Histology laboratories need a hinged-lid biopsy tissue cassette: a small perforated box that carries one sample overnight through formalin, ethanol, xylene and molten paraffin wax. A technician loads it with forceps, shuts it with a thumb and racks it with hundreds of others. Afterwards the lid is taken off and thrown away. The base is embedded in wax, becomes the backing of the sample's block, and is gripped by a microtome.

It is used once, so this is a cheap product and cost matters greatly. The case number is printed on the front, by machines that take the trade's common cassette size. Bases and lids may also be supplied apart.

The maker produces laboratory disposables. It has a toolroom, moulding, thermoforming, welding, printing and packing lines, and outside suppliers of stampings, wire parts, turned parts, films and resins.

| Need | Target or limit |
| --- | --- |
| Volume | 10 million a year |
| Base, to fit moulds, hoppers and clamps | 28.5 mm wide, 40 mm between front and rear clamp faces, ±0.3; up to 1.5 mm more at the rear, if over 4 mm above the underside |
| Whole cassette, shut | at most 50 mm long and 8 mm high |
| Print field on the front | flat, 6.0 x 25.7 mm, at 45 degrees |
| Largest sample | 25 x 20 x 3 mm |
| Any way out for the sample | at most 1.25 mm wide |
| Open area | at least 25% of the chamber's floor and of its roof |
| Lid | opens at least 90 degrees and can rest open |
| Hand forces at room temperature | shut: at most 15 N; unlatch: 5 to 20 N; remove: at most 30 N, nothing broken |
| Microtome clamp | 30 N, front to rear |
| Mass | at most 3.5 g |
| Surroundings | 15 to 65 °C, in all four liquids; must sink in each |

## Design

**What the night in the processor asks for**

The cassette has two lives. First it is a cage: liquid must pass freely, the sample must stay in, and the lid must not spring open in the rack. Then the base alone is a precise block that a clamp grips. So the lid has to come off cleanly and leave nothing on the clamp faces.

The loads are small. The lid weighs about 1 g, and the hand forces are 5 to 30 N. The difficulty lies in getting reliable snaps from thin walls, ten million times a year.

**One plastic for four liquids**

Polystyrene dissolves in xylene. Polypropylene resists better, but at about 0.9 g/cm³ it floats in formalin. Acetal, at 1.41 g/cm³, sinks in all four liquids, keeps about half its stiffness at 65 °C and is springy enough for snaps. Strong acids attack it, but none is on the list. Both pieces are acetal, coloured in the resin.

**A lid that hinges and still comes off**

A one-piece cassette with a thin film hinge saves a mould. But acetal makes a poor film hinge, and tearing the lid off leaves a ragged stub on the base. A steel pin makes a good hinge, but adds ten million pins and an operation to fit each one.

I choose two mouldings. The lid carries a dome on each side, and each dome snaps into a socket in the base's side wall. The same snap lets the lid off again.

The hinge goes at the label end. At the other end, the finger tab would come to the label: the flat ledge above the print face is only about 2.3 mm long, and a 3.5 mm tab would hang over the printing.

**Square pores on a tight pitch**

Slots would pass more liquid, but a thin needle core can drop through a slot lying flat. A square pore lets it out only end-on. The pores are 1.1 mm square at their outer, narrow end and widen toward the chamber at 3 degrees a side, so that the steel pins draw out.

The pitch is 1.85 mm, so a field is 1.1²/1.85² = 35% open. At a pitch of 2.2 mm it would be 25%, with nothing left for solid borders. A solid cross, 1.3 mm wide between the pores, parts the grid into four fields and leads the melt outward from a central gate.

The floor has 224 pores, a few of them cut narrower by walls at the latch. The lid has 218, since the hook and the pivots need solid plate. Its outer columns and last row are cut narrower by the skirts and rear ribs.

**The print face and the hollow behind it**

The front slopes at 45 degrees. Inside its rounded edges it offers a flat of about 7 x 27.5 mm. A solid wedge behind it would be some 5 mm thick and would sink as it cooled, so the label wall is 0.8 mm thick over a hollow that is open underneath. Two webs back the wall. Beside each web are two vents through the ledge, so that air can leave when wax fills the hollow.

**Pivots: domes, lips and funnels**

Each dome has a radius of 0.7 mm and stands 0.6 mm out from the lid's wing. The span over the tips is 27.3 mm, against 26.5 mm between the walls. The sockets lie 1 mm below the rim, with 0.64 mm of wall left behind them.

A funnel above each socket, 0.25 mm deep at the rim, centres the dome as the lid is pressed down. It leaves an upper lip that the dome's tip passes by 0.3 mm. The wall and the lid's wing give that much between them. I estimate 16 N to press the lid in and 20 N to pull it straight off, both to be tested.

The lid's front edge is a nose of 1.9 mm radius about the pivot axis. It keeps a gap of about 0.2 mm to the chamber's front wall as the lid turns. At 104 degrees the lid's top meets the ledge. That is past upright, so the lid rests there. Pushing further levers the domes out over the ledge.

**A latch that leaves the clamp face flat**

A catch ridge on the rear wall would have to stay above the clamp's grip, and would push the hook further out. Instead, the lid's hook reaches into a recess. The recess is up to 0.9 mm deep and the wall 0.8 mm thick, so it breaks through and leaves a window under a catch bar. A small walled pocket inside keeps the sample away from that window.

The barb overlaps the bar by 0.38 mm. The lid's plate and the rear wall bow to let it pass. Two ribs on the lid drop inside the rear wall and locate the lid; they stand 0.3 mm off, so that the wall has room to bow inward. The barb's shoulder slopes at 14 degrees, so that lifting the tab slides it off. I estimate 6 N to shut and 10 N to unlatch.

The flanges land on the side rims and stop the lid. The catch bar's top lies 0.1 mm lower, so it cannot hold them off.

**Moulding ten million pairs**

Thermoformed sheet cannot give sockets, barbs and tapered pores. Injection moulding gives all of them in one shot. With 16 impressions a mould, each piece needs 10,000,000/16 = 625,000 shots. At about 8 s a shot, that is 1,400 hours a year.

The shapes follow from the tools:
- Walls draft at 0.6 degrees, and most are 0.8 to 1 mm thick.
- The gate lies in a dimple, so that its pip ends 0.1 mm below the face. A dome opposite gives the melt room.
- The window under the catch bar is formed by two steels that pass each other at 3 degrees, one from above and one from below. No slide is needed.
- The sockets are sprung off the core once the cavity has left and the side walls are free. The rims have a bevel outside, because a round edge would lock the walls in the core.
- The lid's barb needs one lifter.
- The lid's flanges end before the wings, so that the parting can step down to the domes.

Nothing is bought but resin and colour.

**Putting it together**

Mould both pieces and let them settle. Inspect pores, hook and domes. Lay the base down and press the lid's wings in from above until both domes click. Then shut the lid, or pack bases and lids apart for the printers.

**Check against the brief**

- Volume: met on paper, with one 16-impression mould for each piece.
- Base: met. It is 28.5 mm wide just below the rim's bevel, with 39.9 mm between clamp faces near the underside. The rear lugs stand 1 mm out, from 4.5 mm up.
- Shut size: met, 43.8 mm long and 6.9 mm high.
- Print field: met, about 7 x 27.5 mm flat at 45 degrees.
- Sample: met. There is 27.9 mm in front of the pocket, 24.1 mm between the lid's wings and 3.8 mm between the two gate domes.
- Openings: met. Pores are 1.1 mm at their narrow end, and the widest way through the joint is about 0.4 mm, beside the pocket. The latch window is wider, but it leads only into the pocket, whose top lies 0.1 mm under the lid.
- Open area: met, about 33% of the floor and 29% of the roof.
- Lid opening: met, 104 degrees, resting past upright.
- Hand forces: to be tested. The estimates are 6 N, 10 N and 20 N.
- Clamp: to be tested. The front toe has the hollow behind it and is only about 0.8 mm thick 0.3 mm above the underside.
- Mass: met, 2.1 cm³ x 1.41 = 3.0 g.
- Surroundings: met by the choice of acetal; the snaps in hot wax are to be tested.
- Cost: not costed. Resin, press time and both moulds must be priced before release.

Some weak spots stay open. In hot wax the unlatching force falls to about half, so the latch must be tried in a full rack at 65 °C. The domes' tips are nipped by 0.05 mm a side to brake the lid, but that is within moulding scatter and will creep, so some lids will stay up only at the open stop. The sill under the window holds wax to 2 mm above the floor; wax poured higher can seep out there until it chills, and foul the rear clamp face. Either the two pores in the pocket's floor must be closed, or the buyer must say whether laboratories can pour no higher; that is still to be asked.

design.py (build123d, millimetres) builds the pieces and their assembly, and ends with product, the parts list, where each made piece names the folder of its shop programs. Its other words: bodies: what moves as one, the first standing still; joins: how the copies of a body hold; joints: a tree, each at 0 in the pose drawn; holds_by: the pair that keeps a setting, or hand, or load; flexible: thin and springy; stops: copies that meet at the end of a range; order: each copy with the way it comes from, and how far; show: about six seconds of the product at work; comes_out: pulls right out; bends: pressed aside as the other moves; yearly: how many are made in a year; spec: the ratings, loads, sizes and flows of such a product; turn: leaves its place by turning.

FILE: design.py
"""Biopsy tissue cassette: a perforated base and a snap-in pivoting lid, both moulded in acetal."""
from math import acos, atan2, degrees, hypot, radians, tan

from build123d import *


# Both pieces
WIDTH = 28.5  # with LENGTH, the standard cassette footprint that base moulds, microtome clamps and printer hoppers take
SHEET, PLATE = 0.8, 0.9  # floor, rear wall and label wall; the lid's plate
DRAFT, SHUT_DRAFT = 0.6, 3  # on walls; on pore pins and where steel passes steel
EDGE_R = 0.3
PORE, PITCH, CROSS = 1.1, 1.85, 1.3  # square pores at their narrow end, and the solid cross between their four fields
COLUMNS, ROWS = 7, 8  # in each field
PIN_L = 1.5  # length of the square pins that form the pores
BOSS_D, BOSS_H, GATE_D = 2.9, 0.7, 0.8  # the dome lies opposite the gate
DIMPLE_D = 1.8
DIMPLE_DEPTH, PIP_DEPTH = 0.25, 0.1  # the gate's pip ends below the face
MARK_D, MARK_DEPTH, CROSS_MARK = 1.2, 0.05, 9.3  # ejector marks

# Base: origin under its middle, label toward -y
LENGTH, HEIGHT, WALL, CORNER_R = 40, 6, 1, 0.6
GRID_Y = 4
BEVEL_W, BEVEL_H = 0.3, 0.2  # on the side rims: a round edge would lock the walls in the core as the sockets strip
LABEL_ANGLE, TOE = 45, 0.7  # the 45 degree face of cassette printers, with room for their 6 x 25.7 print field
CHAMBER_FRONT, FRONT_LEAN, REAR_DROP, FLOOR_R = -12.3, 6, 0.5, 0.2
HOLLOW_REAR, WEB_X, WEB_T, WEB_Z = -13.05, 7.4, 0.9, 2  # hollow behind the label and its two webs
VENT_W, VENT_L, VENT_PITCH = 1.2, 1.1, 2.1
LUG_W, LUG_OUT, LUG_H, LUG_R = 3.8, 1, 1.5, 0.8
POCKET_W, POCKET_L, POST_D = 5.7, 3.5, 1.3
POCKET_WALL = 0.8  # 0.6 would not fill
POCKET_DROP = 0.1  # under the rims, so that the flanges stop the lid
RECESS_W, RECESS_DEPTH, CATCH_Z = 3.9, 0.9, 4.5  # recess and window under the catch bar
SILL_Z = 2.8  # the wall under the window holds wax to this height; a higher one would stop the finger rocking in
SILL_T = 0.8  # a thinner one would not fill; the pocket's two pores are shorter for it
FLOOR_MARK_X, LEDGE_MARK, LUG_MARK_X = 6.4, (12.4, -13.5), 11.6

# Pivots
PIVOT_Y = -10.1
PIVOT_DROP = 1  # below the rim
DOME_R, DOME_H = 0.7, 0.6
SOCKET_R, NIP = 0.75, 0.05  # a dome lies in its socket, 0.3 behind the upper lip; its tip rubs the floor and brakes the lid
LEAD_L, LEAD = 2, 0.25  # the funnel that leads a dome in, at the rim
LEAD_ANGLE = 18  # it narrows to the socket's mouth

# Lid: origin in the middle of the pivot axis
PLAY = 0.2  # a side, between the skirts and finger and the walls
LID_GRID_Y, FLANGE_Y, OVERHANG, LID_R = 13.9, 2.75, 0.4, 1
TAB_W, TAB_OUT, TAB_R = 17.6, 3.5, 3
SKIRT_T, SKIRT_H = 0.6, 0.85  # so thin a skirt would not fill to 1 deep
WING_T, WING_REAR = 1, 1.9
WING_H, WING_FOOT, WING_R, WING_BLEND = 3.8, (0.2, 1.5), 0.7, 2.2  # the wings' side view
RIB_T = 0.85  # 0.6 would not fill; the last row of pores is shorter for it
RIB_H, RIB_GAP, RIB_R, RIB_LEAD = 2, 6.4, 1.2, 0.35
RIB_PLAY = 0.3  # the ribs stay clear of the rear wall while the barb bows it toward them
HOOK_W, HOOK_H, HOOK_ROOT, HOOK_TIP = 3.2, 3, 1.2, 0.5
BARB, BARB_SLOPE, BARB_LAND, BARB_PLAY = 0.6, 0.15, 0.35, 0.05
TAB_MARK, TAB_MARK_D, NOSE_MARK_Y, HOOK_MARK_L = (7.3, 31.8), 1.8, 0.8, 3
OPEN = 55

REAR, INSIDE, PIVOT_Z = LENGTH / 2, WIDTH / 2 - WALL, HEIGHT - PIVOT_DROP
FOOT = HEIGHT * tan(radians(DRAFT))  # what the draft adds over the full height
PORE_MOUTH = PORE + 2 * PIN_L * tan(radians(SHUT_DRAFT))
LEDGE_FRONT = -REAR + (HEIGHT - TOE) / tan(radians(LABEL_ANGLE))
LABEL_FACE = Plane((0, LEDGE_FRONT, HEIGHT), z_dir=(0, -tan(radians(LABEL_ANGLE)), 1))
POCKET_FRONT, POCKET_Z = REAR - POCKET_L, HEIGHT - POCKET_DROP
SKIRT_X = INSIDE - PLAY
SPAN_X = SKIRT_X + DOME_H
LEAD_R = (LEAD**2 + LEAD_L**2 / 4) / (2 * LEAD)
UNDER, TOP = PIVOT_DROP, PIVOT_DROP + PLATE  # faces of the lid's plate, and radii of its nose
LID_REAR = REAR + OVERHANG - PIVOT_Y
RIB_REAR, HOOK_Y, BARB_Z = REAR - SHEET - RIB_PLAY - PIVOT_Y, REAR + PLAY - PIVOT_Y, CATCH_Z - BARB_PLAY - PIVOT_Z
LEDGE_GAP = PIVOT_Y - CHAMBER_FRONT
STOP = 90 - degrees(atan2(UNDER, LEDGE_GAP) - acos(TOP / hypot(LEDGE_GAP, UNDER)))  # the lid's top meets the ledge
LID_PLACE = Location((0, PIVOT_Y, PIVOT_Z), (OPEN, 0, 0))
FROM_FRONT, FROM_REAR = (Align.CENTER, Align.MIN), (Align.CENTER, Align.MAX)


def level(z):
    return Plane.XY.offset(z)


def both_sides(x, y):
    return [(-x, y), (x, y)]


def extrude_drafted(amount, angle=DRAFT, mode=Mode.ADD):
    """Extrudes the open sketch along z, its sides closing in by the draft angle."""
    prisms = extrude(amount=amount, mode=Mode.PRIVATE)
    start = Plane(prisms.vertices().sort_by(Axis.Z, reverse=amount < 0)[0].center(), z_dir=(0, 0, amount))
    add([p.draft(p.faces() - p.faces().filter_by(Plane.XY), start, angle) for p in prisms.solids()], mode=mode)


def ejector_marks(z, places, d=MARK_D):
    with Locations([(x, y, z) for x, y in places]):
        Cylinder(d / 2, 2 * MARK_DEPTH, mode=Mode.SUBTRACT)


def pore_places(centre_y, skip=()):
    """Four fields round the cross. skip: (column, row), counted from the cross, rows negative toward the front."""
    first = (CROSS + PORE) / 2 - PITCH
    return [place for i in range(1, COLUMNS + 1) for j in range(1, ROWS + 1) for way in (-1, 1) if (i, way * j) not in skip
            for place in both_sides(first + i * PITCH, centre_y + way * (first + j * PITCH))]


def gate_boss(thick):
    """A dome on a disc, which stands on z = 0."""
    with BuildPart() as boss:
        with BuildSketch(Plane.XZ):
            with BuildLine():
                Polyline((0, thick + BOSS_H), (0, 0), (BOSS_D / 2, 0), (BOSS_D / 2, thick))
                TangentArc((0, thick + BOSS_H), (BOSS_D / 2, thick), tangent=(1, 0))
            make_face()
        revolve(axis=Axis.Z)
    return boss.part


def gate_dimple():
    """The hollow round the gate's pip, sunk into a face at z = 0."""
    with BuildPart() as dimple:
        with BuildSketch(Plane.XZ):
            Polygon((0, 0), (DIMPLE_D / 2, 0), (DIMPLE_D / 2 - DIMPLE_DEPTH, DIMPLE_DEPTH), (GATE_D / 2 + PIP_DEPTH, DIMPLE_DEPTH),
                    (GATE_D / 2, PIP_DEPTH), (0, PIP_DEPTH), align=None)
        revolve(axis=Axis.Z)
    return dimple.part


def ball_ends(r, span):
    """Two half balls on the x axis, whose tips lie at -span and +span."""
    with BuildPart() as balls:
        with BuildSketch():
            with Locations(both_sides(span - r, 0)):
                Circle(r)
            Rectangle(2 * (span - r), 2 * r, mode=Mode.SUBTRACT)
            split(bisect_by=Plane.XZ)
        revolve(axis=Axis.X)
    return balls.part


def catch_recess():
    """The hook's recess in the rear wall. Where it breaks into the pocket it leaves a window under the catch bar."""
    with BuildPart() as recess:
        with BuildSketch(), Locations((0, REAR - RECESS_DEPTH - FOOT)):
            Rectangle(RECESS_W, 2 * RECESS_DEPTH, align=FROM_FRONT)
        extrude_drafted(CATCH_Z)
        split(bisect_by=Plane((0, REAR - SHEET - FOOT / 2, CATCH_Z), z_dir=(0, 1, -tan(radians(SHUT_DRAFT)))))
    return recess.part


def make_base():
    with BuildPart() as lug:
        with BuildSketch(level(HEIGHT)), Locations(((WIDTH - LUG_W) / 2, REAR + LUG_OUT)):
            RectangleRounded(LUG_W, 3 * LUG_OUT, LUG_R, align=FROM_REAR)
        extrude_drafted(-LUG_H)
        fillet(lug.edges().group_by(Axis.Z)[0], 2 * EDGE_R)

    with BuildPart() as chamber:
        with BuildSketch(level(HEIGHT)), Locations((0, REAR - SHEET)):
            Rectangle(2 * INSIDE, LENGTH, align=FROM_REAR)
        extrude_drafted(SHEET - HEIGHT)
        split(bisect_by=Plane((0, CHAMBER_FRONT, HEIGHT), z_dir=(0, 1, tan(radians(FRONT_LEAN)))))
        fillet(chamber.edges().group_by(Axis.Z)[0], FLOOR_R)
        with BuildSketch(level(HEIGHT)), Locations((0, REAR)):  # the rear wall stands lower than the sides
            Rectangle(2 * INSIDE, 4 * LUG_OUT)
        extrude_drafted(-REAR_DROP)

    with BuildPart() as hollow:  # behind the label, open underneath, with a web between each pair of vents
        with BuildSketch(), Locations((0, HOLLOW_REAR + FOOT)):
            Rectangle(2 * INSIDE, HOLLOW_REAR + REAR - SHEET, align=FROM_REAR)
        extrude_drafted(HEIGHT - SHEET)
        split(bisect_by=LABEL_FACE.offset(-SHEET), keep=Keep.BOTTOM)
        with BuildSketch(level(HEIGHT - SHEET)), Locations(both_sides(WEB_X, -REAR)):
            Rectangle(WEB_T, REAR, align=FROM_FRONT)
        extrude_drafted(WEB_Z + SHEET - HEIGHT, mode=Mode.SUBTRACT)

    with BuildPart() as pocket:  # walls and two corner posts; its back is the catch bar
        with BuildSketch():
            with Locations((0, POCKET_FRONT - FOOT)):
                Rectangle(POCKET_W + 2 * FOOT, 2 * POCKET_L, align=FROM_FRONT)
            with Locations(both_sides((POCKET_W - POCKET_WALL) / 2, POCKET_FRONT + POCKET_WALL / 2)):
                Circle(POST_D / 2 + FOOT)
        extrude_drafted(POCKET_Z)
        split(bisect_by=Plane((0, REAR, HEIGHT), z_dir=(0, -HEIGHT, FOOT)))
        with BuildSketch(level(HEIGHT)), Locations((0, REAR - SHEET)):
            Rectangle(POCKET_W - 2 * POCKET_WALL, POCKET_L - POCKET_WALL - SHEET, align=FROM_REAR)
        extrude_drafted(-HEIGHT, mode=Mode.SUBTRACT)
        with BuildSketch(), Locations((0, REAR - RECESS_DEPTH - SILL_T)):  # under the window the wall is set inward
            Rectangle(POCKET_W - POCKET_WALL, 2 * SILL_T, align=FROM_FRONT)
        extrude_drafted(SILL_Z)

    with BuildPart() as base:
        with BuildSketch(level(HEIGHT)):
            RectangleRounded(WIDTH, LENGTH, CORNER_R)
        extrude_drafted(-HEIGHT)
        split(bisect_by=LABEL_FACE, keep=Keep.BOTTOM)
        add([lug.part, lug.part.mirror(Plane.YZ)])
        rim = base.faces().sort_by(Axis.Z)[-1]
        chamfer([e for e in rim.edges() if abs(e.center().X) > INSIDE], BEVEL_W, BEVEL_H, reference=rim)
        fillet(base.faces().filter_by(LABEL_FACE).edges(), EDGE_R)
        fillet(base.edges().group_by(Axis.Z)[0], EDGE_R)
        add([chamber.part, hollow.part], mode=Mode.SUBTRACT)

        # Pivot sockets, each under a funnel
        add(Pos(0, PIVOT_Y, PIVOT_Z) * ball_ends(SOCKET_R, SPAN_X - NIP), mode=Mode.SUBTRACT)
        with BuildSketch(level(HEIGHT)), Locations(both_sides(INSIDE + LEAD - LEAD_R, PIVOT_Y)):
            Circle(LEAD_R)
        extrude_drafted(-PIVOT_DROP, LEAD_ANGLE, Mode.SUBTRACT)

        ejector_marks(SHEET, both_sides(FLOOR_MARK_X, GRID_Y) + [(0, GRID_Y - CROSS_MARK), (0, GRID_Y + CROSS_MARK)])
        ejector_marks(HEIGHT, both_sides(*LEDGE_MARK))
        ejector_marks(HEIGHT - REAR_DROP, both_sides(LUG_MARK_X, REAR))

        # Vents in the ledge, and pores that widen toward the chamber
        with BuildSketch(level(HEIGHT)), Locations(both_sides(WEB_X, HOLLOW_REAR)), GridLocations(VENT_PITCH, 0, 2, 1):
            Rectangle(VENT_W, VENT_L, align=FROM_REAR)
        extrude_drafted(-SHEET, SHUT_DRAFT, Mode.SUBTRACT)
        with BuildSketch(level(PIN_L)), Locations(pore_places(GRID_Y)):
            Rectangle(PORE_MOUTH, PORE_MOUTH)
        extrude_drafted(-PIN_L, SHUT_DRAFT, Mode.SUBTRACT)
        add([Pos(0, GRID_Y) * gate_boss(SHEET), pocket.part])
        add([catch_recess(), Pos(0, GRID_Y) * gate_dimple()], mode=Mode.SUBTRACT)
    return base.part


def drafted_band(width):
    """The room under the lid's plate that gives a feature its width at the root, and its draft."""
    with BuildPart() as band:
        with BuildSketch(level(UNDER)):
            Rectangle(width, 2 * LENGTH)
        extrude_drafted(-HEIGHT)
    return band.part


def make_lid():
    skirt_z, wing_z, rib_z, hook_z, pad_z = (UNDER - h for h in (SKIRT_H, WING_H, RIB_H, HOOK_H, MARK_DEPTH))
    rib_front, barb_y, barb_z = RIB_REAR - RIB_T, HOOK_Y - BARB, BARB_Z - BARB_SLOPE
    gate_place = Pos(0, LID_GRID_Y, TOP) * Rot(X=180)

    with BuildPart() as skirts:  # with their wings: the side view, less the room between them
        with BuildSketch(Plane.YZ) as side:
            Polygon((-TOP, 0), *[(y, wing_z) for y in WING_FOOT], (WING_REAR, skirt_z),
                    (RIB_REAR - RIB_T / 2, skirt_z), (RIB_REAR - RIB_T / 2, UNDER), (-UNDER, UNDER), align=None)
            fillet(side.vertices().group_by(Axis.Y)[0], WING_R)
            fillet(side.vertices().sort_by_distance((WING_REAR, skirt_z))[0], WING_BLEND)
        extrude(amount=WIDTH, both=True)
        with BuildSketch(level(wing_z)):
            for y, thick in ((-2 * TOP, WING_T), (FLANGE_Y, SKIRT_T)):
                with Locations((0, y)):
                    Rectangle(2 * (SKIRT_X - thick + FOOT / 2), LENGTH, align=FROM_FRONT)
        extrude_drafted(WING_H, mode=Mode.SUBTRACT)
        add(drafted_band(2 * SKIRT_X), mode=Mode.INTERSECT)

    with BuildPart() as rib:  # passes inside the rear wall, with a lead-in at its back
        with BuildSketch(Plane.YZ):
            Polygon((rib_front, UNDER), (rib_front + FOOT / 3, rib_z), (RIB_REAR - RIB_LEAD, rib_z),
                    (RIB_REAR - FOOT / 4, rib_z + RIB_LEAD), (RIB_REAR, UNDER), align=None)
        extrude(amount=WIDTH)
        with BuildSketch(Plane.XZ) as face:
            Polygon((RIB_GAP / 2, UNDER), (RIB_GAP / 2 + FOOT / 2, rib_z), (SKIRT_X - FOOT * RIB_H / HEIGHT, rib_z), (SKIRT_X, UNDER), align=None)
            fillet(face.vertices().sort_by_distance((0, rib_z))[0], RIB_R)
        extrude(amount=-LENGTH, mode=Mode.INTERSECT)

    with BuildPart() as finger:  # the barb's ramp leads over the catch bar, and its shoulder lies under it; before it lies a tool mark
        with BuildSketch(Plane.YZ):
            with BuildLine():
                Polyline((HOOK_Y + HOOK_ROOT, UNDER), (HOOK_Y - HOOK_MARK_L, UNDER), (HOOK_Y - HOOK_MARK_L, pad_z), (HOOK_Y, pad_z), (HOOK_Y, BARB_Z),
                         (barb_y, barb_z), (barb_y, barb_z - BARB_LAND), (HOOK_Y, hook_z), (HOOK_Y + HOOK_TIP, hook_z))
                TangentArc((HOOK_Y + HOOK_ROOT, UNDER), (HOOK_Y + HOOK_TIP, hook_z), tangent=(-FOOT, -HEIGHT))
            make_face()
        extrude(amount=HOOK_W, both=True)
        add(drafted_band(HOOK_W), mode=Mode.INTERSECT)

    with BuildPart() as lid:
        # Plate, flanges and tab
        with BuildSketch(level(UNDER)) as plate:
            with Locations((0, LID_REAR)):
                Rectangle(WIDTH, LID_REAR, align=FROM_REAR)
                Rectangle(TAB_W, TAB_OUT, align=FROM_FRONT)
            fillet(plate.vertices().group_by(Axis.Y)[-1], TAB_R)
            fillet([v for v in plate.vertices() if abs(v.X) > INSIDE and v.Y > LID_GRID_Y], LID_R)
        extrude_drafted(PLATE)
        fillet([e for e in lid.edges().group_by(Axis.Z)[-1] if e.center().Y > UNDER], EDGE_R)

        # Nose, curved about the pivot axis
        with BuildSketch(Plane.YZ):
            Circle(TOP)
            Circle(UNDER, mode=Mode.SUBTRACT)
            Rectangle(TOP, TOP, align=(Align.MAX, Align.MIN), mode=Mode.INTERSECT)
            with Locations((0, UNDER)):
                Rectangle(FLANGE_Y, PLATE, align=Align.MIN)
        extrude(amount=SKIRT_X, both=True)

        ejector_marks(UNDER, both_sides(CROSS_MARK, LID_GRID_Y) + [(0, NOSE_MARK_Y)])
        ejector_marks(UNDER, both_sides(*TAB_MARK), TAB_MARK_D)

        # Pores that widen toward the chamber; none at the finger and the wings
        with BuildSketch(level(TOP - PIN_L)):
            with Locations(pore_places(LID_GRID_Y, skip=[(1, ROWS), (COLUMNS, -ROWS), (COLUMNS, 1 - ROWS)])):
                Rectangle(PORE_MOUTH, PORE_MOUTH)
            with Locations((0, rib_front)):
                Rectangle(2 * (SKIRT_X - SKIRT_T + FOOT / 4), LENGTH, align=FROM_REAR, mode=Mode.INTERSECT)
        extrude_drafted(PIN_L, SHUT_DRAFT, Mode.SUBTRACT)
        add([skirts.part, rib.part, rib.part.mirror(Plane.YZ), finger.part, gate_place * gate_boss(PLATE)])

        # The flanges end before the wings, which are widest at the pivots
        with BuildSketch(), Locations(both_sides(SKIRT_X - FOOT * UNDER / HEIGHT + WALL, FLANGE_Y)):
            Rectangle(2 * WALL, HEIGHT, align=FROM_REAR)
        extrude_drafted(HEIGHT, -DRAFT, Mode.SUBTRACT)
        add(ball_ends(DOME_R, SPAN_X))
        add(gate_place * gate_dimple(), mode=Mode.SUBTRACT)
    return lid.part


def on_lid(y, z, x=0):
    """Where a point of the lid lies in the product."""
    return list((LID_PLACE * Pos(x, y, z)).position)


if __name__ == "__main__":
    assembly = Compound(children=[
        Location() * make_base(),  # Base-1
        LID_PLACE * make_lid(),  # Lid-1
    ])

ACETAL = {"material": "acetal (POM)", "finish": "#62dc9c plastic"}
PAIR = ["Lid-1", "Base-1"]
SHUT, AJAR, WIDE, OFF = -OPEN, 6 - OPEN, round(STOP - OPEN, 1), 5
TAB = on_lid(LID_REAR + 0.75 * TAB_OUT, UNDER)
SWING = 0.01  # N at the tab, to turn the lid on its domes
BY_HAND = {"grip": "Lid-1", "hold": "Base-1", "by": [PAIR], "source": "worked"}
product = {
    "name": "Biopsy tissue cassette with pivoting lid",
    "yearly": 10_000_000,
    "pieces": {"Base": {"folder": "base", **ACETAL},
               "Lid": {"folder": "lid", **ACETAL, "flexible": True}},  # its thin plate bows to let the hook and the domes snap
    "bodies": {"base": ["Base-1"], "lid": ["Lid-1"]},
    "joins": [[*PAIR, "snap"]],
    "bends": [PAIR],
    # The lid turns on its domes, whose rubbing tips keep it open; shut, the sockets' lips and the hook hold it
    "joints": [{"name": "lid", "type": "turn-slide", "on": "base", "moves": "lid", "at": [0, PIVOT_Y, PIVOT_Z], "about": [1, 0, 0],
                "axis": [0, 0, 1], "range": {"turn": [SHUT, WIDE], "slide": [0, OFF]}, "comes_out": True, "holds_by": PAIR}],
    "stops": [{"joint": "lid.turn", "at": end, "between": PAIR} for end in (SHUT, WIDE)],  # flanges on the rims, top on the ledge
    "order": [{"put": ["Base-1"]}, {"put": ["Lid-1"], "from": [0, 0, 1], "travel": 2 * OFF}],
    "show": [{"move": {"lid.turn": AJAR}, "seconds": 1}, {"move": {"lid.turn": SHUT}, "seconds": 0.7},
             {"move": {"lid.turn": WIDE}, "seconds": 2}, {"move": {"lid.turn": 0}, "seconds": 0.8},
             {"move": {"lid.slide": OFF}, "seconds": 0.8}, {"move": {"lid.slide": 0}, "seconds": 0.8}],
    "spec": {
        "size": [WIDTH, LENGTH + LUG_OUT, None], "grams": 3,
        "wetted": PAIR, "meets": ["water", "formalin", "ethanol", "xylene", "paraffin wax"], "range_c": [15, 65],
        "acts": [  # forces with lid and base both giving, and a friction of 0.2
            {"act": "press the lid into its sockets", "joint": "lid.slide", "from": OFF, "to": 0, "at": on_lid(FLANGE_Y, TOP), **BY_HAND,
             "curve": [[OFF, 0], [1.45, 0], [1.3, 7], [0.8, 16], [0.55, 7], [0.4, 0], [0.15, -8], [0, 0]]},
            {"act": "swing the lid down over the sample", "joint": "lid.turn", "from": 0, "to": AJAR, "at": on_lid(HOOK_Y, TOP), **BY_HAND,
             "curve": [[0, SWING], [AJAR, SWING]]},
            {"act": "snap the lid shut", "joint": "lid.turn", "from": AJAR, "to": SHUT, "at": on_lid(HOOK_Y, TOP), **BY_HAND,
             "curve": [[AJAR, SWING], [SHUT + 4.9, SWING], [SHUT + 3.7, 6], [SHUT + 3.5, 1.1], [SHUT + 0.4, 1.1], [SHUT + 0.2, 0], [SHUT, 3]]},
            {"act": "lift", "mate": "processor basket", "grip": "Base-1", "at": [WIDTH / 2, GRID_Y, HEIGHT / 2], "by": ["its weight"],
             "curve": [[0, 0.03], [LENGTH, 0.03]], "source": "worked"},
            {"act": "lift the tab to unlatch", "joint": "lid.turn", "from": SHUT, "to": AJAR, "at": TAB, **BY_HAND,
             "curve": [[SHUT, 0], [SHUT + 0.2, SWING], [SHUT + 0.6, 10], [SHUT + 1, 1], [SHUT + 3.5, 1], [SHUT + 3.7, -2], [SHUT + 4.9, SWING], [AJAR, SWING]]},
            {"act": "swing the lid up and lever it over the ledge", "joint": "lid.turn", "from": AJAR, "to": WIDE, "at": TAB, **BY_HAND,
             "curve": [[AJAR, SWING], [WIDE - 0.5, SWING], [WIDE, 1.6]]},
            {"act": "or pinch the flanges over the pivots and pull the lid off", "joint": "lid.slide", "from": 0, "to": OFF,
             "at": on_lid(FLANGE_Y, TOP, WIDTH / 2), **BY_HAND,
             "curve": [[0, 0], [0.05, 14], [0.2, 20], [0.55, 7], [0.8, -3], [1.3, -2], [1.45, 0], [OFF, 0]]},
        ]},
}
